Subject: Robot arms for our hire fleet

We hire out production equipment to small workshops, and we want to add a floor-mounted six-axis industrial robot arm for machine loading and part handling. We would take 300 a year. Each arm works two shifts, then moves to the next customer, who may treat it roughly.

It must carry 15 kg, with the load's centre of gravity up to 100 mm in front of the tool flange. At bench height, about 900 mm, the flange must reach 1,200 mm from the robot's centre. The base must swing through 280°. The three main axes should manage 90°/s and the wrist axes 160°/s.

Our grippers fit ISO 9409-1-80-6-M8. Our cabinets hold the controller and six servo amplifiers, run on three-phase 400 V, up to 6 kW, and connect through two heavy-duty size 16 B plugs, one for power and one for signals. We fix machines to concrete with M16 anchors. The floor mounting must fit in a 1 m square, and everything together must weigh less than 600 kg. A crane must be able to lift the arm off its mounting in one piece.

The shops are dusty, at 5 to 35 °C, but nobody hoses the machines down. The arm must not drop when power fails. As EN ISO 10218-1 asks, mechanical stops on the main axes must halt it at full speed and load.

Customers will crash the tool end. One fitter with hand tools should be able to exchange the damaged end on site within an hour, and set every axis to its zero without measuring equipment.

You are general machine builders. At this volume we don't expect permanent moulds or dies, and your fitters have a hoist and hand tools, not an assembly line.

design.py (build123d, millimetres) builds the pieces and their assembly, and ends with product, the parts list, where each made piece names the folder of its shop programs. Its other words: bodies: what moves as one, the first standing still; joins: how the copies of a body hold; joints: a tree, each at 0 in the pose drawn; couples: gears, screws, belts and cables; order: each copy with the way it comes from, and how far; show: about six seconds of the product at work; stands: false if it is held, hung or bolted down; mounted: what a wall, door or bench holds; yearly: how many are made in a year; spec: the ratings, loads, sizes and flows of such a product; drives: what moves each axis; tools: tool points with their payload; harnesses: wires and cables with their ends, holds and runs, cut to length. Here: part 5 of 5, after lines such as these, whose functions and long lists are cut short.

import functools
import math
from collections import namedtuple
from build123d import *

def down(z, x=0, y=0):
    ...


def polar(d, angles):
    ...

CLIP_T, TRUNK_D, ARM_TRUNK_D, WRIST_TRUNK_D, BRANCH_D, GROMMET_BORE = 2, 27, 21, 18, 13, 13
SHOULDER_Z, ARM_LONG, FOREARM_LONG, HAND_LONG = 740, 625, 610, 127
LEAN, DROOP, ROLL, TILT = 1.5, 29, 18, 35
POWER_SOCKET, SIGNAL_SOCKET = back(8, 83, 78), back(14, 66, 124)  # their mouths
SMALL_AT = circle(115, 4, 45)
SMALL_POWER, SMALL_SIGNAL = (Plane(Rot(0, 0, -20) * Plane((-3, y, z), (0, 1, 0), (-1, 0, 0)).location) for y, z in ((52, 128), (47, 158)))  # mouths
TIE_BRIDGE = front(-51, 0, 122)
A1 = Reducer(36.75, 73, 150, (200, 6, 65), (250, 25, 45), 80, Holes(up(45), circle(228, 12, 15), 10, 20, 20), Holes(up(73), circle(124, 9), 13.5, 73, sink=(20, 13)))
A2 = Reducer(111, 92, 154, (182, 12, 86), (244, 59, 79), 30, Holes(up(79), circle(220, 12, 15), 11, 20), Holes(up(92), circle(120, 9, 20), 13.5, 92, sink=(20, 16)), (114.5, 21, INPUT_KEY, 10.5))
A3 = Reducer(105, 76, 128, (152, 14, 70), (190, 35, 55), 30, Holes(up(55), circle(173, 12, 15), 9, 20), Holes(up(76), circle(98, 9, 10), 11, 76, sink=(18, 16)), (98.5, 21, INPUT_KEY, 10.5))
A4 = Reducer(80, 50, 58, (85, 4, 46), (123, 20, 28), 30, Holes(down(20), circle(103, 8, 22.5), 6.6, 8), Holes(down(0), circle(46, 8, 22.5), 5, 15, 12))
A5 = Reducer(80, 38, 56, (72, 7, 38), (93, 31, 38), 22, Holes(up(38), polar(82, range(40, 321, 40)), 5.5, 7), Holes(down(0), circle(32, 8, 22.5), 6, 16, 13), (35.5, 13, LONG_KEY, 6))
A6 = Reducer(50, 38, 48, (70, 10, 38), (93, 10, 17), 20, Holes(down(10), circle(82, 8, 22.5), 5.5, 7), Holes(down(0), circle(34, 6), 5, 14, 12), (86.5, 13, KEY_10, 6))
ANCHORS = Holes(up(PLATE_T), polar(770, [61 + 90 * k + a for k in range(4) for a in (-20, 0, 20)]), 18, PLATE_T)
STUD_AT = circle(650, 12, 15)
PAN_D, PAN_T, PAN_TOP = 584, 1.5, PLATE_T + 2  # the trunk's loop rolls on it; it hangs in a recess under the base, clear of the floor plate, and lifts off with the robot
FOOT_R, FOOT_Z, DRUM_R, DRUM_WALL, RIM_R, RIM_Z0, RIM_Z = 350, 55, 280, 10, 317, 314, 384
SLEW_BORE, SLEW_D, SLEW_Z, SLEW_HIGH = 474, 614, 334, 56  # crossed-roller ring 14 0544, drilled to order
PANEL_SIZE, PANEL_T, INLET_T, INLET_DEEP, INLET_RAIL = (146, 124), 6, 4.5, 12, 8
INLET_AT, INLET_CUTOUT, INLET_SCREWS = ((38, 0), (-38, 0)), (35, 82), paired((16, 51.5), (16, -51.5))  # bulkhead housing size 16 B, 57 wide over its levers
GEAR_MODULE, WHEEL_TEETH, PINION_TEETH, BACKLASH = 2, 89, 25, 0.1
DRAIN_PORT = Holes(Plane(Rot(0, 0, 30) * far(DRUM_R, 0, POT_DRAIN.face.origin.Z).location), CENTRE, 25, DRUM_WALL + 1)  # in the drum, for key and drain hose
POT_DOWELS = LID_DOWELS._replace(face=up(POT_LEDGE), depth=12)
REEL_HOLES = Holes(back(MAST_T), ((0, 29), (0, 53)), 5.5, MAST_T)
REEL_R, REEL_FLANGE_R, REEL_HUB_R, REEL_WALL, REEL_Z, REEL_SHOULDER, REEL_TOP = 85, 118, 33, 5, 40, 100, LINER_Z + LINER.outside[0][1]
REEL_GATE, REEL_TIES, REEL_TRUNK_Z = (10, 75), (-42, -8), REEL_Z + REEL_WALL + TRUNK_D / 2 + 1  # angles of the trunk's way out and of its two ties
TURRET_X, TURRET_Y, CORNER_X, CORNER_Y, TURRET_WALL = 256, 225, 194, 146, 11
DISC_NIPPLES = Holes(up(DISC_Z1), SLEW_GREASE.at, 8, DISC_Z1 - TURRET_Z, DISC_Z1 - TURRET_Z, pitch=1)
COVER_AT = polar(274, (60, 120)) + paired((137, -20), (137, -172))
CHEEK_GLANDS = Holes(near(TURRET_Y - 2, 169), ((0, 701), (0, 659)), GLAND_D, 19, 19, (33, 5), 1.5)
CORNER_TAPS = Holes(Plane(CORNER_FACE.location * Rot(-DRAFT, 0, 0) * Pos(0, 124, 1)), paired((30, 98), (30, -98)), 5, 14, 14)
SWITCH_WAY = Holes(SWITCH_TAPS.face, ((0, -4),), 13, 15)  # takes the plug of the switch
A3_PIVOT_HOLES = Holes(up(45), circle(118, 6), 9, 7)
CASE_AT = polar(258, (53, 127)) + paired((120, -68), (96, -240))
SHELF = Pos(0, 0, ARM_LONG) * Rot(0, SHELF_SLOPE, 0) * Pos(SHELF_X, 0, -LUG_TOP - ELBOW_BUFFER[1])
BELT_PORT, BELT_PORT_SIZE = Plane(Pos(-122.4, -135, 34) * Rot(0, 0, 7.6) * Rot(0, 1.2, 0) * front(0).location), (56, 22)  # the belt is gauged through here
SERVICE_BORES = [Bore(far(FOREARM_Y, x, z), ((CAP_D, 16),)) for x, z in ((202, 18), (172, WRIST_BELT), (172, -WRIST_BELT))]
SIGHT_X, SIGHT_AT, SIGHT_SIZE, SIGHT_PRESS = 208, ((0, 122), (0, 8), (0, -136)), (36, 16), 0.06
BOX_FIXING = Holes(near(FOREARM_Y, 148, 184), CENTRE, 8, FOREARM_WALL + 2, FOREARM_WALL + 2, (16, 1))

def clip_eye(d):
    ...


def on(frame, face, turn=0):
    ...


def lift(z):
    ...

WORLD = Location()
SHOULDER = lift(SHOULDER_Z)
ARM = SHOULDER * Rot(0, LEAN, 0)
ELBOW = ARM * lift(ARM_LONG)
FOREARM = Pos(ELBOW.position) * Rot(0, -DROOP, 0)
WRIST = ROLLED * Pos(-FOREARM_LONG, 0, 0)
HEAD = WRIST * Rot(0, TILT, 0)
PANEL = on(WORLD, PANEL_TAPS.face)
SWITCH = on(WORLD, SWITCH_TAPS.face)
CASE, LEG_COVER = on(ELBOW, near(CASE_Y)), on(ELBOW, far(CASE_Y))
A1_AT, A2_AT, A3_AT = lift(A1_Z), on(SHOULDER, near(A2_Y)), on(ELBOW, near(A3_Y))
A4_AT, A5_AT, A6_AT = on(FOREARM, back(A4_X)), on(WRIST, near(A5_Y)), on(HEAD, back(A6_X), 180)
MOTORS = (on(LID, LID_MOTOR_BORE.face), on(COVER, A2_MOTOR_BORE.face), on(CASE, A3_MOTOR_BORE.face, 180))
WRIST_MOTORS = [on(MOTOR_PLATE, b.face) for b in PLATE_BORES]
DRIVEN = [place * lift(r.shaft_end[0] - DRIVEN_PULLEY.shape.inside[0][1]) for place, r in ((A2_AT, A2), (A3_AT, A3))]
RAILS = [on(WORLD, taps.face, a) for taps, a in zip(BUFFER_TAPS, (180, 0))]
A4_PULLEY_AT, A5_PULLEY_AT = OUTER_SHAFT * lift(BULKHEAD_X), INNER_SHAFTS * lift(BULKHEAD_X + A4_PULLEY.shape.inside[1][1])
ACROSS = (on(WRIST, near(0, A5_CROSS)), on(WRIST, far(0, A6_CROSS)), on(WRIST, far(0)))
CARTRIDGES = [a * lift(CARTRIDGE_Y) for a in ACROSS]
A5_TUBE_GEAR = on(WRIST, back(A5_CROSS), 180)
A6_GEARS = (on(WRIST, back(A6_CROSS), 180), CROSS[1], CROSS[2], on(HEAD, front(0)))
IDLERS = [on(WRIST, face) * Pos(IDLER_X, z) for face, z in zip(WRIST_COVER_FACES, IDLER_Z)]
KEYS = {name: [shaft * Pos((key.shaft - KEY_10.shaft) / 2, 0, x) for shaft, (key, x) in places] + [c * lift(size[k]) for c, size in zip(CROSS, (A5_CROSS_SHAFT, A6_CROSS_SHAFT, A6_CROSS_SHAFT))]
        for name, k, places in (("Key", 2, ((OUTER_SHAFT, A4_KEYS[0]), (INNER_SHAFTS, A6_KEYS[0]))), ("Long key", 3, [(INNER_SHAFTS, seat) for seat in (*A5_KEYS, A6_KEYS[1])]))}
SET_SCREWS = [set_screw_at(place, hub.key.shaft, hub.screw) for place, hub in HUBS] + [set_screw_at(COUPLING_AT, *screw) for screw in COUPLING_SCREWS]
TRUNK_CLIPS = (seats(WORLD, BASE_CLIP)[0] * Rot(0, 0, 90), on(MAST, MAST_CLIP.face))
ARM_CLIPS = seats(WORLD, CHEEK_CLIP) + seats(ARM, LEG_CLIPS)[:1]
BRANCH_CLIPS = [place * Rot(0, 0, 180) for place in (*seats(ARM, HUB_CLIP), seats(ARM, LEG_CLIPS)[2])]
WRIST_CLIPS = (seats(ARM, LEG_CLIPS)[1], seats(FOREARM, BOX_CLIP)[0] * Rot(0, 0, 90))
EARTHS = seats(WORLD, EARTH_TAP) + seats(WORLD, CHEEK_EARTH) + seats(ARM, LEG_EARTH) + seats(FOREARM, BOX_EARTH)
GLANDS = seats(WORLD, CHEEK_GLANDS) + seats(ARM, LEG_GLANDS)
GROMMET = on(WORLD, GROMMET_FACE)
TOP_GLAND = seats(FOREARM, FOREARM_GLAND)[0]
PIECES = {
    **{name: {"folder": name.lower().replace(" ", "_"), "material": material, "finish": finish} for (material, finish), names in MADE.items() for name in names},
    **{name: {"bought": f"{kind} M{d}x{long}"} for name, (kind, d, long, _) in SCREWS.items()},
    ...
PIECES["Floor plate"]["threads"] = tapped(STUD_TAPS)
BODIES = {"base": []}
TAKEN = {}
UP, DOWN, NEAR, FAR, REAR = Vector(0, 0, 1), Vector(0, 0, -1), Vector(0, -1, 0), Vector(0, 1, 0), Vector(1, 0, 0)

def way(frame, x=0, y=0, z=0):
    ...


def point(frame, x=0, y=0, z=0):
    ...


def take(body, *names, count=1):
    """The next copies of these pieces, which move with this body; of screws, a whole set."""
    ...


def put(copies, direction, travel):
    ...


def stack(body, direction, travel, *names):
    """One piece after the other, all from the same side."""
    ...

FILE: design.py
def aside(name, steps, direction, travel):
    return [{"group": name, "steps": steps}, put([f"@{name}"], direction, travel)]


def bearing(name, inner, outer):
    return take(inner, f"{name} inner") + take(outer, f"{name} outer")


def reducer(axis, case, output, shaft):
    names = ("pin ring", "carrier", "input") if axis < 4 else ("circular spline", "flexspline", "wave generator")
    return [copy for body, name in zip((case, output, shaft), names) for copy in take(body, f"A{axis} {name}")]


def motor(axis, link, wheel):
    """A large motor gets its pinion or pulley on the bench, then goes in with four screws."""
    rotor, out = f"A{axis} rotor", way(MOTORS[axis - 1], z=1)
    unit = take(link, "Motor flange", "Motor stator", "Motor band", "Motor brake", "Motor resolver") + take(rotor, "Motor rotor")
    return aside(f"motor {axis}", [{"put": unit}, *stack(rotor, -out, 70, wheel, "End washer M8", "End screw M8")], out, 250) + stack(link, out, 260, "A1 motor screw" if axis == 1 else "Motor screw")


def wrist_motor(axis, rotor, wheel=None):
    """A small motor gets its pulley or coupling on the bench."""
    unit = take("forearm", "Wrist motor stator", "Wrist motor brake", "Wrist motor resolver") + take(rotor, "Wrist motor rotor")
    hub = stack(rotor, FORWARD, 90, wheel, "End washer M6", "End screw M6") if wheel else [*stack(rotor, FORWARD, 50, "Coupling"), set_screw(rotor, 8)]
    steps = aside(f"motor {axis}", [{"put": unit}, *hub], BACKWARD, 300)
    return [*steps, put(take("forearm", "Wrist motor washer", count=len(SMALL_AT)), BACKWARD, 220), *stack("forearm", BACKWARD, 220, "Wrist motor screw")]


def arm_reducer(axis, link, output, travel):
    """On the bench an anvil stands in the carrier's bore, under the input shaft, and a stop sleeve presses the bearing on."""
    shaft = f"A{axis} input"
    return aside(f"A{axis} reducer", [{"put": reducer(axis, link, output, shaft)}, put(bearing("Input bearing", shaft, link), NEAR, 60)], NEAR, travel)


def input_cover(axis, link):
    """The cover gets its seal and nipple on the bench, then slides over the input's bearing and goes under the reducer's case screws."""
    steps = [{"put": take(link, f"A{axis} input cover")}, *stack(link, NEAR, 40, "Input seal", "Grease nipple")]
    return aside(f"input cover {axis}", steps, NEAR, 150) + stack(link, NEAR, 150, f"A{axis} case screw")


def idler(axis, out):
    """It goes on once the belt lies slack on its pulleys."""
    return aside(f"idler {axis}", [{"put": take("wrist", "Eccentric")}, put(bearing("Idler", "wrist", f"A{axis} idler"), out, 20)], out, 40) + stack("wrist", out, 60, "Idler screw")


def cross_drive(k, cartridge, body, shaft, gear, *spacers):
    """A cartridge with its bearings, shaft, bevel gear and pulley."""
    out = way(ACROSS[k], z=1)
    steps = [{"put": take("wrist", cartridge)}, *stack("wrist", -out, 30, "Cartridge seal"), put(bearing("Cartridge bearing", body, "wrist"), -out, 30),
             *stack(body, out, 80, shaft), put(bearing("Cartridge bearing", body, "wrist"), out, 30), *stack(body, -out, 40, *spacers), fit_key(body, "Key"),
             *stack(body, -out, 30, gear), set_screw(body, (2, 4, 5)[k]), *stack(body, out, 30, "Pulley shim"), fit_key(body, "Long key"), *stack(body, out, 30, "Wrist pulley")]
    return aside(f"cartridge {k + 1}", steps, out, 110) + stack("wrist", out, 60, "Cartridge screw")


def keep(body, *copies):
    BODIES.setdefault(body, []).extend(copies)
    return list(copies)


def guides(out, *pulleys):
    """pulleys: (body, number) of each."""
    return [put(keep(body, f"{name}-{number}"), out, 40) for body, number in pulleys for name in ("Belt guide", "End screw M4")]


def set_screw(body, number, travel=50):
    return put(keep(body, f"Set screw-{number}"), way(SET_SCREWS[number - 1], z=1), travel)


def fit_key(body, name):
    return put(take(body, name), way(KEYS[name][TAKEN[name] - 1], x=1), 30)


def clip(body, name, place, travel=140):
    return stack(body, way(place, z=1), travel, name, "Clip screw")


BACKWARD, FORWARD, TOPWARD = way(FOREARM, x=1), way(FOREARM, x=-1), way(TOP_GLAND, z=1)
WRIST_NEAR, WRIST_FAR, TOOLWARD = way(WRIST, y=-1), way(WRIST, y=1), way(HEAD, x=-1)

# Axis 1 is built on a stand, where the cable drum and the cable pan go on from below
SWIVEL_STEPS = [
    {"put": take("base", "Base")},
    *stack("base", UP, 260, "Cable tube", "A1 output seal"),
    *stack("base", DRAIN_PORT.face.z_dir, 90, "Drum plug"),
    put(reducer(1, "turret", "base", "A1 input"), UP, 260),
    *stack("base", UP, 260, "A1 carrier screw"),
    put(take("base", "Slewing inner ring") + take("turret", "Slewing outer ring"), UP, 100),
    *stack("base", UP, 100, "Slewing screw", "Swivel seal"),  # the ring is first clocked to the reducer's case within 0.02; its spigot leaves room for that
    *aside("gear pot", [{"put": take("turret", "Gear pot")}, *stack("turret", NEAR, 200, "Swivel buffer"), *stack("turret", FAR, 200, "Swivel buffer", "Drain plug"),
                        put(take("turret", "Lid dowel", count=len(POT_DOWELS.at)), UP, 120)], UP, 220),
    *stack("turret", UP, 220, "A1 case screw"),
    *stack("A1 input", UP, 160, "A1 gear wheel", "Wheel screw"),
    *stack("turret", UP, 200, "Pot lid", "Pot lid screw", "Tube seal", "Grease plug", "Cable mast", "Mast screw"),
    *stack("turret", UP, 360, "Cable liner"),
    put(take("turret", "Liner spacer", count=len(REEL_HOLES.at)), REAR, 60),
    *stack("turret", NEAR, 60, "Liner screw"),
    *stack("turret", DOWN, 120, "Cable drum"),
    *[{"put": take("turret", "Drum screw"), "path": [list(side * 110), list(DOWN * 160)]} for side in (NEAR, FAR)],  # their ends stand in the liner's holes
    *stack("base", DOWN, 100, "Cable pan", "Pan screw"),
    *motor(1, "turret", "A1 pinion"),
]

ARM_STEPS = [
    put(take("turret", "Pot shim", count=2), UP, 200),
    *stack("turret", UP, 560, "Turret", "Disc screw", "Floor screw", "Pin hole plug"),
    put(take("turret", "Grease nipple", count=len(DISC_NIPPLES.at)), UP, 560),
    put(take("turret", "Eye bolt", count=2), UP, 320),
    *[put(take("turret", "Shoulder buffer", "Buffer foot"), UP, 320) for _ in RAILS],
    put(take("turret", "Buffer screw", count=2), UP, 340),
    *stack("turret", REAR, 220, "Hose bracket", "Bracket screw"),
    *stack("turret", FAR, 80, "Supply conduit"),
    *stack("turret", NEAR, 80, "Conduit nut"),
    # Axes 2 and 3; both links hang in the hoist until their motors, with the brakes, are in
    *aside("lower arm", [{"put": take("lower arm", "Lower arm")}, *stack("lower arm", NEAR, 60, "Service cap"), put(bearing("Shoulder bearing", "turret", "lower arm"), FAR, 50),
                         put(take("lower arm", "Elbow buffer", count=2) + take("lower arm", "Blanking screw"), way(ARM, x=-1), 70),
                         put(take("lower arm", "Back buffer", count=2), way(ARM * SHELF, z=1), 70), put(take("lower arm", "Outlet plug"), way(ARM, x=1), 70)], UP, 400),
    *arm_reducer(2, "turret", "lower arm", 200),
    *stack("lower arm", NEAR, 200, "A2 carrier screw"),
    *input_cover(2, "turret"),
    *stack("turret", FAR, 200, "Shoulder pivot", "A2 pivot screw"),
    *aside("forearm", [{"put": take("forearm", "Forearm")}, put(bearing("Elbow bearing", "lower arm", "forearm"), FAR, 70), *stack("forearm", TOPWARD, 120, "Grease plug", "Breather"),
                       *stack("forearm", way(FOREARM, z=-1), 100, "Outlet plug"), *stack("forearm", NEAR, 80, "Service cap"),
                       put(take("forearm", "Blanking screw", count=len(BOX_FIXING.at) + 1), NEAR, 80),
                       *stack("forearm", FORWARD, 500, "Guard tube", "Adapter ring", "Adapter screw", "Wrist dowel")], way(FOREARM, x=-0.3, z=1), 600),
    *arm_reducer(3, "lower arm", "forearm", 150),
    *stack("forearm", NEAR, 150, "A3 carrier screw"),
    *input_cover(3, "lower arm"),
    *stack("lower arm", FAR, 150, "Elbow pivot", "A3 pivot screw"),
    # The harness comes tested, with all its plugs, on the connector panel. It is drawn in from the base while every cover is off; grommet, glands and clips then close round it
    {"group": "panel", "steps": [{"put": take("base", "Connector panel")}, put(take("base", "Inlet", "Signal inlet"), REAR, 40), *stack("base", REAR, 40, "Inlet screw")]},
    *stack("base", REAR, 260, "Earth lock washer", "Earth screw"),
    *clip("base", "Trunk clip", TRUNK_CLIPS[0], 260),
    put(["@panel"], REAR, 160),
    *stack("base", REAR, 160, "Panel screw"),
    *clip("turret", "Trunk clip", TRUNK_CLIPS[1], 320),
    {"put": take("turret", "Grommet"), "path": [list(FAR * 60), list(UP * 120), list(REAR * 15), list(UP * 360)]},
    {"put": take("lower arm", "Branch clip"), "path": [list(FAR * 40), list(way(ARM, x=42)), list(FAR * 320)]},
    *stack("lower arm", FAR, 340, "Clip screw"),
    {"put": take("lower arm", "Branch clip"), "path": [list(FAR * 10), list(way(ARM, x=30)), list(FAR * 140)]},
    *stack("lower arm", FAR, 140, "Clip screw"),
    *clip("turret", "Arm clip", ARM_CLIPS[0]),
    *clip("lower arm", "Arm clip", ARM_CLIPS[1]),
    *clip("lower arm", "Forearm clip", WRIST_CLIPS[0]),
    *clip("forearm", "Forearm clip", WRIST_CLIPS[1]),
    *[step for link, place in zip(("turret", "lower arm", "forearm"), EARTHS[1:]) for step in stack(link, way(place, z=1), 100, "Earth lock washer", "Earth screw")],
    put(take("turret", "Cable gland", count=len(CHEEK_GLANDS.at)), NEAR, 80),
    put(take("lower arm", "Cable gland", count=2), way(ARM, x=-1), 80),
    *stack("forearm", TOPWARD, 120, "Forearm gland"),
    *stack("turret", way(SWITCH, z=1), 200, "Reference switch", "Switch screw"),
    # Belt drives of axes 2 and 3
    put(take("A2 input", "Driven pulley"), NEAR, 100),
    put(keep("A2 input", "End washer M8-4"), NEAR, 60),
    put(keep("A2 input", "End screw M8-4"), NEAR, 60),
    *stack("turret", NEAR, 100, "A2 belt", "Shoulder cover"),
    put(take("turret", "Shoulder cover washer", count=len(COVER_AT)), NEAR, 100),
    *stack("turret", NEAR, 100, "Shoulder cover screw"),  # tightened only once the motor is in and the cover is drawn down to tension the belt
    *motor(2, "turret", "Drive pulley"),
    put(take("A3 input", "Driven pulley"), NEAR, 100),
    put(keep("A3 input", "End washer M8-5"), NEAR, 60),
    put(keep("A3 input", "End screw M8-5"), NEAR, 60),
    *stack("lower arm", NEAR, 120, "A3 belt", "Belt case"),
    put(take("lower arm", "Belt case washer", count=len(CASE_AT)), NEAR, 120),
    *stack("lower arm", NEAR, 120, "Belt case screw"),  # tightened like those of the shoulder cover
    *motor(3, "lower arm", "Drive pulley"),
    *stack("lower arm", NEAR, 260, "Case lid", "Case lid screw"),
    *stack("lower arm", way(on(CASE, BELT_PORT), z=1), 60, "Belt port plug"),
    # The motor box, which stays shut when a wrist is changed
    *aside("A4 tube", [{"put": take("A4 tube", "A4 drive tube")}, put(bearing("Bulkhead bearing", "A4 tube", "forearm"), BACKWARD, 40), fit_key("A4 tube", "Key"),
                       *stack("forearm", BACKWARD, 40, "Bearing retainer"), *stack("A4 tube", BACKWARD, 40, "A4 pulley"), set_screw("A4 tube", 1)], BACKWARD, 620),
    *stack("forearm", BACKWARD, 120, "Retainer screw", "Motor belt"),
    *aside("A5 pulley", [{"put": take("A5 tube", "A5 pulley")}, put(bearing("Pulley bearing", "A5 tube", "A4 tube"), FORWARD, 20)], BACKWARD, 120),
    put(take("forearm", "Plate dowel", count=2), BACKWARD, 40),
    *stack("forearm", BACKWARD, 120, "Motor belt", "Motor plate", "Motor plate screw"),
    *wrist_motor(4, "A4 rotor", "A4 motor pulley"),
    *wrist_motor(5, "A5 rotor", "A5 motor pulley"),
    *wrist_motor(6, "A6 shaft"),
]

# The wrist is built, set, filled and run on the bench, with its two inner shafts
WRIST_STEPS = [
    {"put": reducer(4, "forearm", "wrist", "A4 tube")},
    *stack("forearm", FORWARD, 100, "Roll housing"),
    *stack("forearm", BACKWARD, 100, "Wrist neck", "Roll housing screw"),
    *aside("spindle", [{"put": take("wrist", "Roll spindle")}, *stack("wrist", FORWARD, 40, "Drive tube seal"), put(bearing("Roll bearing", "wrist", "forearm"), FORWARD, 40)], FORWARD, 100),
    *stack("forearm", FORWARD, 50, "Roll seal"),
    *stack("forearm", NEAR, 60, "Grease plug", "Collar screw"),
    *aside("A5 tube", [{"put": take("A5 tube", "A5 drive tube")}, *stack("A5 tube", FORWARD, 50, "Inner shaft seal", "Shaft bush", "Tube circlip"), *stack("A5 tube", BACKWARD, 30, "Shaft bush"),
                       put(bearing("Fork bearing", "A5 tube", "wrist"), FORWARD, 50), *stack("A5 tube", FORWARD, 50, "Gear shim"), fit_key("A5 tube", "Long key")], FORWARD, 680),
    *stack("wrist", FORWARD, 320, "Wrist fork", "Fork screw"),
    *stack("A5 tube", FORWARD, 240, "A5 tube bevel gear", "Gear shim", "Tube circlip"),
    *aside("A6 shaft", [{"put": take("A6 shaft", "A6 drive shaft")}, fit_key("A6 shaft", "Key"), *stack("A6 shaft", FORWARD, 30, "A6 bevel gear"), set_screw("A6 shaft", 3)], FORWARD, 900),
    *stack("A6 shaft", BACKWARD, 30, "Shaft circlip"),
    fit_key("A5 tube", "Long key"),
    fit_key("A6 shaft", "Long key"),
    *cross_drive(0, "Cartridge", "A5 cross shaft", "A5 cross shaft", "A5 bevel gear"),
    *cross_drive(1, "Cartridge", "A6 cross shaft", "A6 cross shaft", "A6 bevel gear", "Spacer"),
    *stack("wrist", FORWARD, 160, "Fork cap"),
    *[put(take("wrist", "Tilt buffer"), way(WRIST, z=side), 40) for side in (1, -1)],
    *aside("head", [{"put": take("head", "Wrist head")}, *stack("head", way(HEAD, z=-1), 40, "Grease plug"), *stack("head", WRIST_NEAR, 30, "Head dowel")], FORWARD, 160),
    put(reducer(5, "wrist", "head", "A5 input"), WRIST_NEAR, 80),
    *stack("wrist", WRIST_NEAR, 60, "A5 case screw"),
    *stack("head", WRIST_FAR, 140, "Clamp ring", "Head screw"),
    put(bearing("Tilt bearing", "wrist", "head"), WRIST_FAR, 60),
    *stack("head", WRIST_FAR, 60, "Tilt seal"),
    *cross_drive(2, "Tilt cartridge", "A6 tilt shaft", "A6 cross shaft", "A6 bevel gear", "Spacer"),
    *stack("A5 input", WRIST_NEAR, 50, "Wrist pulley"),
    *stack("wrist", WRIST_NEAR, 60, "A5 belt"),
    *guides(WRIST_NEAR, ("A5 cross shaft", 1), ("A5 input", 4)),
    *idler(5, WRIST_NEAR),
    *stack("wrist", WRIST_NEAR, 60, "Wrist cover", "Wrist cover screw", "Wrist cover plug"),
    *stack("wrist", WRIST_FAR, 60, "A6 belt"),
    *guides(WRIST_FAR, ("A6 cross shaft", 2), ("A6 tilt shaft", 3)),
    *idler(6, WRIST_FAR),
    *stack("wrist", WRIST_FAR, 60, "Wrist cover", "Wrist cover screw", "Wrist cover plug"),
    *aside("A6 reducer", [{"put": reducer(6, "head", "flange", "A6 input")}, put(bearing("Head bearing", "A6 input", "head"), -TOOLWARD, 50), *stack("A6 input", -TOOLWARD, 30, "Circlip", "A6 bevel gear"),
                          set_screw("A6 input", 6, 60)], TOOLWARD, 130),
    *stack("head", TOOLWARD, 50, "Seal carrier", "Seal ring screw", "Flange seal"),
    *aside("tool flange", [{"put": take("flange", "Tool flange")}, *stack("flange", -TOOLWARD, 20, "Flange dowel")], TOOLWARD, 50),
    *stack("flange", TOOLWARD, 50, "Flange screw"),
    *stack("wrist", way(WRIST, z=1), 50, "Oil plug"),
]

ORDER = [
    {"put": take("base", "Floor plate")},
    put(take("base", "Floor anchor", count=len(ANCHORS.at)), UP, 60),
    *stack("base", UP, 60, "Base stud"),
    *aside("axis 1", SWIVEL_STEPS, UP, 100),
    *[{"put": take("base", name), "path": [[0, 0, 60], [x / 4, y / 4, 0]]} for name in ("Stud washer", "Stud nut") for x, y in STUD_AT],
    *ARM_STEPS,
    # The wrist plugs in: its shafts find their keyways, the clamp closes from outside, and a key reaches the coupling through a port
    *aside("wrist", WRIST_STEPS, FORWARD, 560),
    *[put(take("forearm", "Wrist clamp"), side, 80) for side in (NEAR, FAR)],
    *[put(take("forearm", "Wrist clamp screw"), side, 80) for side in (NEAR, FAR)],
    set_screw("A6 shaft", 7, 120),
    put(take("forearm", "Service cap", count=len(SERVICE_BORES)), FAR, 120),
    put(take("forearm", "Sight plug", count=len(SIGHT_AT)) + take("forearm", "Coupling plug"), NEAR, 180),
    *stack("turret", CORNER_TAPS.face.z_dir, 160, "Corner plate", "Corner screw"),
    *stack("turret", NEAR, 260, "Hatch", "Hatch screw"),
    *stack("turret", FAR, 120, "Cheek cover", "Cheek cover screw"),
    *stack("lower arm", FAR, 120, "Leg cover", "Leg cover screw"),
]

CARTRIDGE_COPIES = ("Cartridge-1", "Cartridge-2", "Tilt cartridge-1")
PRESSED = [
    ("Cable tube-1", "Base-1"), ("Tube seal-1", "Pot lid-1"), ("Roll seal-1", "Roll housing-1"), ("Flange seal-1", "Seal carrier-1"),
    ("Service cap-1", "Lower arm-1"), *[(f"Service cap-{k}", "Forearm-1") for k in (2, 3, 4, 5)], ("Coupling plug-1", "Forearm-1"),
    ("Drum plug-1", "Base-1"), ("Pin hole plug-1", "Turret-1"), ("Belt port plug-1", "Belt case-1"),
    ("Drive tube seal-1", "Roll spindle-1"), ("Inner shaft seal-1", "A5 drive tube-1"), *[(f"Cartridge seal-{k}", copy) for k, copy in enumerate(CARTRIDGE_COPIES, 1)], ("Flange dowel-1", "Tool flange-1"),
    *[pair for k in (1, 2) for pair in ((f"Input bearing inner-{k}", f"A{k + 1} input-1"), (f"Input seal-{k}", f"A{k + 1} input cover-1"),
                                        (f"A{k + 3} motor pulley-1", f"Wrist motor rotor-{k}"), (f"Idler inner-{k}", f"Eccentric-{k}"))],
    ("Head dowel-1", "Wrist head-1"), ("Fork cap-1", "Wrist fork-1"), ("Shaft bush-1", "A5 drive tube-1"), ("Shaft bush-2", "A5 drive tube-1"),
    *[(f"Plate dowel-{k}", "Forearm-1") for k in (1, 2)], *[(f"Sight plug-{k}", "Forearm-1") for k in (1, 2, 3)],
    ("Shoulder bearing outer-1", "Lower arm-1"), ("Elbow bearing outer-1", "Forearm-1"),
    ("Roll bearing inner-1", "Roll spindle-1"), ("Tilt bearing outer-1", "Wrist head-1"), ("Tilt seal-1", "Wrist head-1"), ("A1 output seal-1", "Base-1"), ("Wrist dowel-1", "Adapter ring-1"),
    *[pair for k in (1, 2) for pair in ((f"Lid dowel-{k}", "Gear pot-1"), (f"Wrist cover plug-{k}", f"Wrist cover-{k}"))],
    ("Bulkhead bearing inner-1", "A4 drive tube-1"), ("Pulley bearing inner-1", "A5 pulley-1"),
    ("Fork bearing inner-1", "A5 drive tube-1"), ("Head bearing inner-1", "A6 wave generator-1"),
    *[pair for k, shaft in enumerate(("A5 cross shaft-1", "A6 cross shaft-1", "A6 cross shaft-2")) for n in (2 * k + 1, 2 * k + 2)
      for pair in ((f"Cartridge bearing inner-{n}", shaft), (f"Cartridge bearing outer-{n}", CARTRIDGE_COPIES[k]))],
]

# ---------------------------------------------------------------- harness

# Supplies, all fused in the controller's cabinet, whose stop circuit (buttons and the gate of the cell's fence) opens the main contactor and drops the brakes:
#   inlet X1  3 x 400 V from one servo amplifier to each motor, in a screened cable: axes 1 to 3 take 6 A (15 A peak), axes 4 to 6 take 1.5 A (4 A peak)
#   inlet X1  24 V from the brake relay, on a twisted pair in the same cable: 0.8 A for each large brake, 0.4 A for each small one
#   inlet X2  7 V, 10 kHz, 50 mA from each amplifier to its resolver, sine and cosine back, on three twisted and screened pairs
#   inlet X2  24 V, 20 mA to the reference switch of axis 2, and its signal to a controller input
# PE1 to PE10 are the terminals of the rail on X1's leading earth contact: six for the motors, four for base, turret, lower arm and forearm.
# Each screen is clamped all round, on its inlet's rail and in its plug's shell


def plug(copy, kind, mouth):
    return {"on": copy, "by": kind, "at": point(mouth), "out": list(way(mouth, z=1)), "keyed": "numbered sleeve, and a lead that reaches one socket only"}


def clipped(copy, place, d):
    return {"by": copy, "at": point(place, *clip_eye(d)), "along": list(way(place, y=1)), "after": copy}


def glanded(copy, place, z=7):
    return {"by": copy, "at": point(place, z=z), "along": list(way(place, z=1)), "after": copy}


def run(start, length, end, *ways, cover=None):
    """ways: a frame, then the points in it along which the fitter leads the run."""
    points = [point(frame, *p) for frame, *places in ways for p in places]
    return {"via": [start, length, *points, end], **({"cover": cover} if cover else {})}


def round_axis(r, z, angles):
    return [(x, y, z) for x, y in polar(2 * r, angles)]


def motor_cable(axis):
    (phase, amps), (pair, brake_amps), d = ((1, 6), (0.5, 0.8), 7.5) if axis < 4 else ((0.5, 1.5), (0.25, 0.4), 6.2)
    cores = (("U", "black", amps), ("V", "brown", amps), ("W", "grey", amps), ("BRAKE+", f"red {pair} mm2", brake_amps), ("BRAKE-", f"blue {pair} mm2", brake_amps))
    return {"kind": f"4x{phase}+2x{pair} screened robot cable 600 V", "d": d, "from": "X1", "to": f"M{axis}",
            "cores": [*[[f"M{axis} {net}", str(len(cores) * (axis - 1) + pin), str(pin), colour, load] for pin, (net, colour, load) in enumerate(cores, 1)], ["PE", f"PE{axis}", "PE", "green-yellow", 0]]}


def signal_cable(end, kind, d, first, amps, cores):
    return {"kind": kind, "d": d, "from": "X2", "to": end, "cores": [[f"{end} {net}", str(first + k), str(pin), colour, amps] for k, (net, pin, colour) in enumerate(cores)]}


RESOLVER_CORES = (("REF+", 1, "white"), ("REF-", 2, "brown"), ("SIN+", 3, "green"), ("SIN-", 4, "yellow"), ("COS+", 5, "grey"), ("COS-", 6, "pink"))
SWITCH_CORES = (("+24V", 1, "brown"), ("0V", 3, "blue"), ("A2 REFERENCE", 4, "black"))

LOOP_OUT, LOOP_IN, LOOP_Z = DRUM_R - DRUM_WALL - TRUNK_D / 2 - 2, REEL_R + TRUNK_D / 2, PAN_TOP + TRUNK_D / 2
# The loop's cut length, and the degrees that it lies round the cable drum with axis 1 at 0: it rolls on past both buffers
LOOP_LONG, LOOP_WRAP = 1110, 125
LOOP_ANGLE = REEL_TIES[0] - LOOP_WRAP
LOOP_BEND = Rot(0, 0, LOOP_ANGLE) * Pos((LOOP_OUT + LOOP_IN) / 2, 0)
HARNESS = {
    "name": "Arm",
    "after": f"A3 pivot screw-{len(A3_PIVOT_HOLES.at)}",
    "ends": {
        **{f"X{k}": {"on": "Connector panel-1", "drawn": copy, "by": f"heavy-duty {poles}", "at": point(PANEL, *at, PANEL_T - INLET_DEEP), "out": list(-REAR), "amps": amps}
           for k, at, copy, poles, amps in zip((1, 2), INLET_AT, ("Inlet-1", "Signal inlet-1"), (40, 72), (16, 10))},
        **{f"M{k}": plug(f"Motor stator-{k}", "M17 6", on(m, POWER_SOCKET)) for k, m in enumerate(MOTORS, 1)},
        **{f"R{k}": plug(f"Motor brake-{k}", "M12 8", on(m, SIGNAL_SOCKET)) for k, m in enumerate(MOTORS, 1)},
        **{f"M{k + 3}": plug(f"Wrist motor brake-{k}", "M17 6", on(m, SMALL_POWER)) for k, m in enumerate(WRIST_MOTORS, 1)},
        **{f"R{k + 3}": plug(f"Wrist motor resolver-{k}", "M12 8", on(m, SMALL_SIGNAL)) for k, m in enumerate(WRIST_MOTORS, 1)},
        **{f"E{k}": {"on": f"Earth screw-{k}", "by": "ring M6", "at": point(place), "out": list(out), "row": list(way(place, z=1))}
           for k, (place, out) in enumerate(zip(EARTHS, (FAR, UP, way(ARM, z=-1), BACKWARD)), 1)},
        "S1": {**plug("Reference switch-1", "M8 4", on(SWITCH, down(0, *SWITCH_WAY.at[0]))), "exit": list(way(SWITCH, x=1))},
    },
    "holds": {
        **{name: clipped(f"Trunk clip-{k + 1}", TRUNK_CLIPS[k], TRUNK_D) for k, name in enumerate(("deck", "mast"))},
        **{f"drum {k}": {"tie": "Cable drum-1", "at": point(Rot(0, 0, a), LOOP_IN, 0, REEL_TRUNK_Z), "along": list(way(Rot(0, 0, a), y=1))} for k, a in enumerate(REEL_TIES, 1)},
        **{name: clipped(f"Arm clip-{k + 1}", ARM_CLIPS[k], ARM_TRUNK_D) for k, name in enumerate(("cheek", "leg"))},
        **{name: clipped(f"Forearm clip-{k + 1}", WRIST_CLIPS[k], WRIST_TRUNK_D) for k, name in enumerate(("knee", "box"))},
        **{f"gland {k}": glanded(f"Cable gland-{k}", place) for k, place in enumerate(GLANDS, 1)},
        "grommet": glanded("Grommet-1", GROMMET, TURRET_WALL / 2),
        **{name: clipped(f"Branch clip-{k + 1}", BRANCH_CLIPS[k], BRANCH_D) for k, name in enumerate(("hub", "branch"))},
        "spine": glanded("Forearm gland-1", TOP_GLAND),
        **{name: {"tie": f"Wrist motor brake-{k + 1}", "at": point(on(WRIST_MOTORS[k], TIE_BRIDGE), z=d / 2), "along": list(way(FOREARM, z=1)), "after": "@motor 6"}
           for name, k, d in (("tie 1", 0, 14.5), ("tie 2", 2, 10.5))},
    },
    # At axis 1 the trunk rolls in a flat U between the wall of the base and the cable drum, and is not twisted.
    # A free loop in the forearm shares the twist of axis 3; the clips are closed with each axis at the middle of its range
    "runs": [
        run("X1", 230, "deck", (WORLD, (240, 46, 120), (190, 52, 104), (157, 15, 102)), cover="sleeve"),
        run("X2", 230, "deck", (WORLD, (250, -32, 120), (215, -2, 108), (185, 22, 104), (156, 5, 103)), cover="sleeve"),
        run("X1", 215, "E1", (WORLD, (245, 52, 134), (195, 72, 138), (155, 55, 136))),
        run("deck", LOOP_LONG, "drum 1", (WORLD, (152, -110, 90), (128, -190, 62), *round_axis(LOOP_OUT, LOOP_Z, range(-85, LOOP_ANGLE - 1, -20))),
            (LOOP_BEND, *round_axis((LOOP_OUT - LOOP_IN) / 2, LOOP_Z + 3, (-45, -90, -135))), (WORLD, *round_axis(LOOP_IN + 1, REEL_TRUNK_Z, range(LOOP_ANGLE, REEL_TIES[0], 25))), cover="sleeve"),
        run("drum 1", 58, "drum 2", cover="sleeve"),
        run("drum 2", 540, "mast", (WORLD, (93, 22, 58), (72, 42, 60), (46, 42, 66), (22, 24, 80), (6, 7, 108), (0, 0, 145), (0, 0, 300), (0, -1, 390)), cover="sleeve"),
        run("mast", 335, "M1", (WORLD, (2, -15, 505), (20, 25, 525), (38, 65, 485), (30, 83, 420), (-10, 83, 388))),
        run("mast", 275, "R1", (WORLD, (-8, -25, 510), (-15, 10, 535), (0, 50, 500), (-12, 66, 448))),
        run("mast", 280, "grommet", (WORLD, (10, -28, 510), (80, -40, 535), (160, -80, 504)), cover="sleeve"),
        run("grommet", 295, "gland 1", (WORLD, (180, -175, 525), (192, -162, 600), (182, -156, 665), (171, -188, 698))),
        run("grommet", 250, "gland 2", (WORLD, (168, -176, 522), (150, -176, 575), (152, -158, 625), (169, -190, 658))),
        run("grommet", 450, "S1", (WORLD, (188, -172, 515), (212, -156, 600), (200, -152, 735), (140, -150, 802))),
        run("gland 1", 290, "R2", (WORLD, (180, -290, 685), (175, -340, 630), (115, -370, 603)), cover="spiral"),
        run("gland 2", 210, "M2", (WORLD, (174, -280, 650), (150, -318, 625), (110, -325, 620)), cover="spiral"),
        run("mast", 310, "cheek", (WORLD, (8, -15, 520), (28, 70, 540), (8, 155, 535)), cover="sleeve"),
        run("cheek", 115, "E2", (WORLD, (20, 188, 618), (55, 184, 625))),
        run("cheek", 630, "leg", (SHOULDER, (0, 198, -70), (0, 178, -12), (0, 125, 0)), (ARM, (0, 65, 8), (0, 48, 60), (0, 92, 120), (12, 98, 250)), cover="sleeve"),
        run("leg", 145, "branch", (ARM, (8, 96, 420), (-21, 95, 432), (-50, 93, 420)), cover="sleeve"),
        run("branch", 570, "hub", (ARM, (-62, 94, 280), (-66, 94, 135), (-85, 66, 50), (-85, 25, -25), (-62, -25, -50)), cover="sleeve"),
        run("hub", 380, "gland 3", (ARM, (-50, -64, 65), (-50, -84, 108), (-30, -97, 200), (-35, -97, 295), (-70, -96, 324))),
        run("hub", 307, "gland 4", (ARM, (-56, -64, 62), (-60, -86, 102), (-55, -97, 190), (-64, -96, 258))),
        run("gland 3", 320, "R3", (ARM, (-158, -125, 325), (-135, -200, 340), (-110, -290, 370)), cover="spiral"),
        run("gland 4", 295, "M3", (ARM, (-160, -120, 280), (-150, -190, 325), (-115, -255, 355)), cover="spiral"),
        run("leg", 130, "E3", (ARM, (0, 104, 418), (-34, 100, 458))),
        run("leg", 66, "knee", cover="sleeve"),
        run("knee", 860, "spine", (ELBOW, (0, 112, -105), (0, 126, -50), (0, 105, -5)),
            (FOREARM, (-25, 58, -5), (-80, 35, -25), (-150, 32, -25), (-195, 25, 20), (-160, 5, 60), (-80, -20, 45), (0, -10, 45), (35, 0, 90)), cover="sleeve"),
        run("spine", 248, "box", (FOREARM, (30, 0, 200), (75, 0, 222), (150, 3, 220)), cover="sleeve"),
        run("box", 100, "E4", (FOREARM, (255, 8, 212), (268, 25, 208), (255, 40, 205))),
        run("box", 203, "M4", (FOREARM, (275, -12, 216), (322, -55, 210), (362, -52, 202))),
        run("box", 225, "R4", (FOREARM, (290, -5, 220), (350, -42, 215), (392, -38, 196))),
        run("box", 210, "tie 1", (FOREARM, (285, -4, 212), (348, -42, 185)), cover="sleeve"),
        run("tie 1", 74, "M6", (FOREARM, (368, -56, 100), (372, -46, 76))),
        run("tie 1", 103, "R6", (FOREARM, (376, -55, 90), (398, -42, 66))),
        run("tie 1", 132, "tie 2", cover="sleeve"),
        run("tie 2", 74, "M5", (FOREARM, (368, -56, -30), (372, -46, -54))),
        run("tie 2", 103, "R5", (FOREARM, (376, -55, -40), (398, -42, -64))),
    ],
    "wires": [["PE", f"X1.PE{6 + k}", f"E{k}.1", "2.5 mm2 PTFE flex green-yellow"] for k in range(1, len(EARTHS) + 1)],
    "cables": [*[motor_cable(axis) for axis in range(1, 7)],
               *[signal_cable(f"R{axis}", "3x2x0.14 screened robot cable, twisted pairs", 5, 6 * axis - 5, 0.05, RESOLVER_CORES) for axis in range(1, 7)],
               signal_cable("S1", "3x0.25 screened robot cable", 4.8, 37, 0.02, SWITCH_CORES)],
}

# ---------------------------------------------------------------- the product


def hinge(name, parent, child, frame, limits=None):
    return {"name": name, "type": "hinge", "on": parent, "moves": child, "at": point(frame), "axis": list(way(frame, z=1)), **({"range": list(limits)} if limits else {})}


def spindle(name, parent, frame):
    return hinge(name, parent, name, frame)


def geared(shaft, axis, ratio, wheel, other):
    return {"follows": shaft, "drive": axis, "ratio": ratio, "between": [f"{axis} {wheel}-1", f"{axis} {other}-1"], "unit": True}


def belted(follows, drive, pulleys, belt):
    return {"follows": follows, "drive": drive, "between": pulleys, "belt": belt}


def drive(axis, rated, peak, speed, **more):
    kind, number = ("Motor", axis) if axis < 4 else ("Wrist motor", axis - 3)
    return {"joint": f"A{axis}", "by": [f"{kind} stator-{number}", f"{kind} rotor-{number}"], "rated": rated, "peak": peak, "speed": speed, "brake": True, **more}


FOLD = 90 + DROOP + LEAN  # how far the elbow stands from straight
product = {
    "name": "Six-axis industrial robot, 15 kg",
    "yearly": 300,
    "pieces": PIECES,
    "bodies": BODIES,
    "joins": [[a, b, "press"] for a, b in PRESSED] + [["Swivel seal-1", "Base-1", "glue"], ["Guard tube-1", "Forearm-1", "glue"], ["Grommet-1", "Turret-1", "snap"],
                                                      ["Pulley bearing outer-1", "A4 pulley-1", "glue"], *[[f"Tube circlip-{k}", "A5 drive tube-1", "snap"] for k in (1, 2)],
                                                      *[[f"Wrist clamp-{k}", flange, "clamp"] for k in (1, 2) for flange in ("Adapter ring-1", "Wrist neck-1")]],
    # The ranges are the controller's. Beyond them A1, A2, A3 and A5 meet buffers at both ends; A4 and A6 can turn without end
    # With A2 over 58 degrees from upright, the controller keeps A3 out of the sector in which the wrist motors would meet a bridge of the turret
    "joints": [
        hinge("A1", "base", "turret", lift(SLEW_Z), (-160, 160)),
        hinge("A2", "turret", "lower arm", A2_AT, (LEAN - 76, LEAN + 76)),
        hinge("A3", "lower arm", "forearm", A3_AT, (-100 - FOLD, 122 - FOLD)),
        hinge("A4", "forearm", "wrist", A4_AT, (-250 - ROLL, 250 - ROLL)),
        hinge("A5", "wrist", "head", A5_AT, (TILT - 120, TILT + 120)),
        hinge("A6", "head", "flange", A6_AT, (-350, 350)),
        spindle("A1 input", "turret", A1_AT), spindle("A1 rotor", "turret", MOTORS[0]),
        spindle("A2 input", "turret", DRIVEN[0]), spindle("A2 rotor", "turret", MOTORS[1]),
        spindle("A3 input", "lower arm", DRIVEN[1]), spindle("A3 rotor", "lower arm", MOTORS[2]),
        spindle("A4 tube", "forearm", A4_PULLEY_AT), spindle("A4 rotor", "forearm", WRIST_MOTORS[0]),
        spindle("A5 input", "wrist", A5_AT), spindle("A5 cross shaft", "wrist", CARTRIDGES[0]), spindle("A5 tube", "wrist", A5_TUBE_GEAR), spindle("A5 rotor", "forearm", WRIST_MOTORS[1]),
        spindle("A6 input", "head", A6_AT), spindle("A6 tilt shaft", "head", CARTRIDGES[2]), spindle("A6 cross shaft", "wrist", CARTRIDGES[1]), spindle("A6 shaft", "wrist", A6_GEARS[0]),
        spindle("A5 idler", "wrist", IDLERS[0]), spindle("A6 idler", "wrist", IDLERS[1]),
    ],
    "couples": [
        geared("A1 input", "A1", -A1.ratio, "input", "carrier"),
        {"follows": "A1 rotor", "drive": "A1 input", "ratio": -WHEEL_TEETH / PINION_TEETH, "between": ["A1 pinion-1", "A1 gear wheel-1"]},
        geared("A2 input", "A2", A2.ratio, "input", "carrier"),
        belted("A2 rotor", "A2 input", ["Drive pulley-1", "Driven pulley-1"], "A2 belt-1"),
        geared("A3 input", "A3", A3.ratio, "input", "carrier"),
        belted("A3 rotor", "A3 input", ["Drive pulley-2", "Driven pulley-2"], "A3 belt-1"),
        geared("A4 tube", "A4", -A4.ratio, "wave generator", "flexspline"),
        belted("A4 rotor", "A4 tube", ["A4 motor pulley-1", "A4 pulley-1"], "Motor belt-1"),
        geared("A5 input", "A5", -A5.ratio, "wave generator", "flexspline"),
        belted("A5 cross shaft", "A5 input", ["Wrist pulley-1", "Wrist pulley-4"], "A5 belt-1"),
        {"follows": "A5 tube", "drive": "A5 cross shaft", "ratio": -1, "between": ["A5 tube bevel gear-1", "A5 bevel gear-1"]},
        belted("A5 rotor", "A5 tube", ["A5 motor pulley-1", "A5 pulley-1"], "Motor belt-2"),
        geared("A6 input", "A6", -A6.ratio, "wave generator", "flexspline"),
        {"follows": "A6 tilt shaft", "drive": "A6 input", "ratio": 1, "between": ["A6 bevel gear-3", "A6 bevel gear-4"]},
        belted("A6 cross shaft", "A6 tilt shaft", ["Wrist pulley-2", "Wrist pulley-3"], "A6 belt-1"),
        {"follows": "A6 shaft", "drive": "A6 cross shaft", "ratio": -1, "between": ["A6 bevel gear-1", "A6 bevel gear-2"]},
        {**belted("A5 idler", "A5 input", ["Idler outer-1", "Wrist pulley-4"], "A5 belt-1"), "crossed": True},
        {**belted("A6 idler", "A6 tilt shaft", ["Idler outer-2", "Wrist pulley-3"], "A6 belt-1"), "crossed": True},
    ],
    # Rated: the lesser of the reducer's rating and motor torque x ratio x 0.8; the amplifiers' current limits keep the peaks
    # Motor 6 turns with A5 as well as with A4
    "drives": [drive(1, 830, 2000, 90), drive(2, 1010, 2500, 100), drive(3, 412, 1030, 110),
               drive(4, 44, 96, 180), drive(5, 44, 96, 180, **{"with": "A4"}), drive(6, 33, 73, 250, **{"with": "A4"})],
    "tools": [{"on": "Tool flange-1", "at": point(HEAD, -HAND_LONG), "payload_kg": 15}],
    "harnesses": [HARNESS],
    "order": ORDER,
    "show": [
        {"move": {"A2": -15, "A3": -30, "A5": 60}, "seconds": 1},
        {"move": {"A1": 85, "A2": 35, "A3": -40, "A4": -ROLL, "A5": 100}, "seconds": 1.5},
        {"move": {"A2": 55, "A3": -35, "A5": 75, "A6": 180}, "seconds": 1},
        {"move": {"A1": -80, "A2": 15, "A3": -70, "A4": 110, "A5": -20, "A6": -180}, "seconds": 2.5},
        {"move": {f"A{k}": 0 for k in range(1, 7)}, "seconds": 1.5},
    ],
    "stands": False,
    "mounted": ["Floor plate-1", *[f"Floor anchor-{k + 1}" for k in range(len(ANCHORS.at))]],
    "spec": {"grams": 515000, "volts": 400, "watts": 6000, "mates": [["Tool flange-1", "PCD 80"]], "loads": [{"on": "Tool flange-1", "newtons": 150, "way": list(DOWN)}]},
}
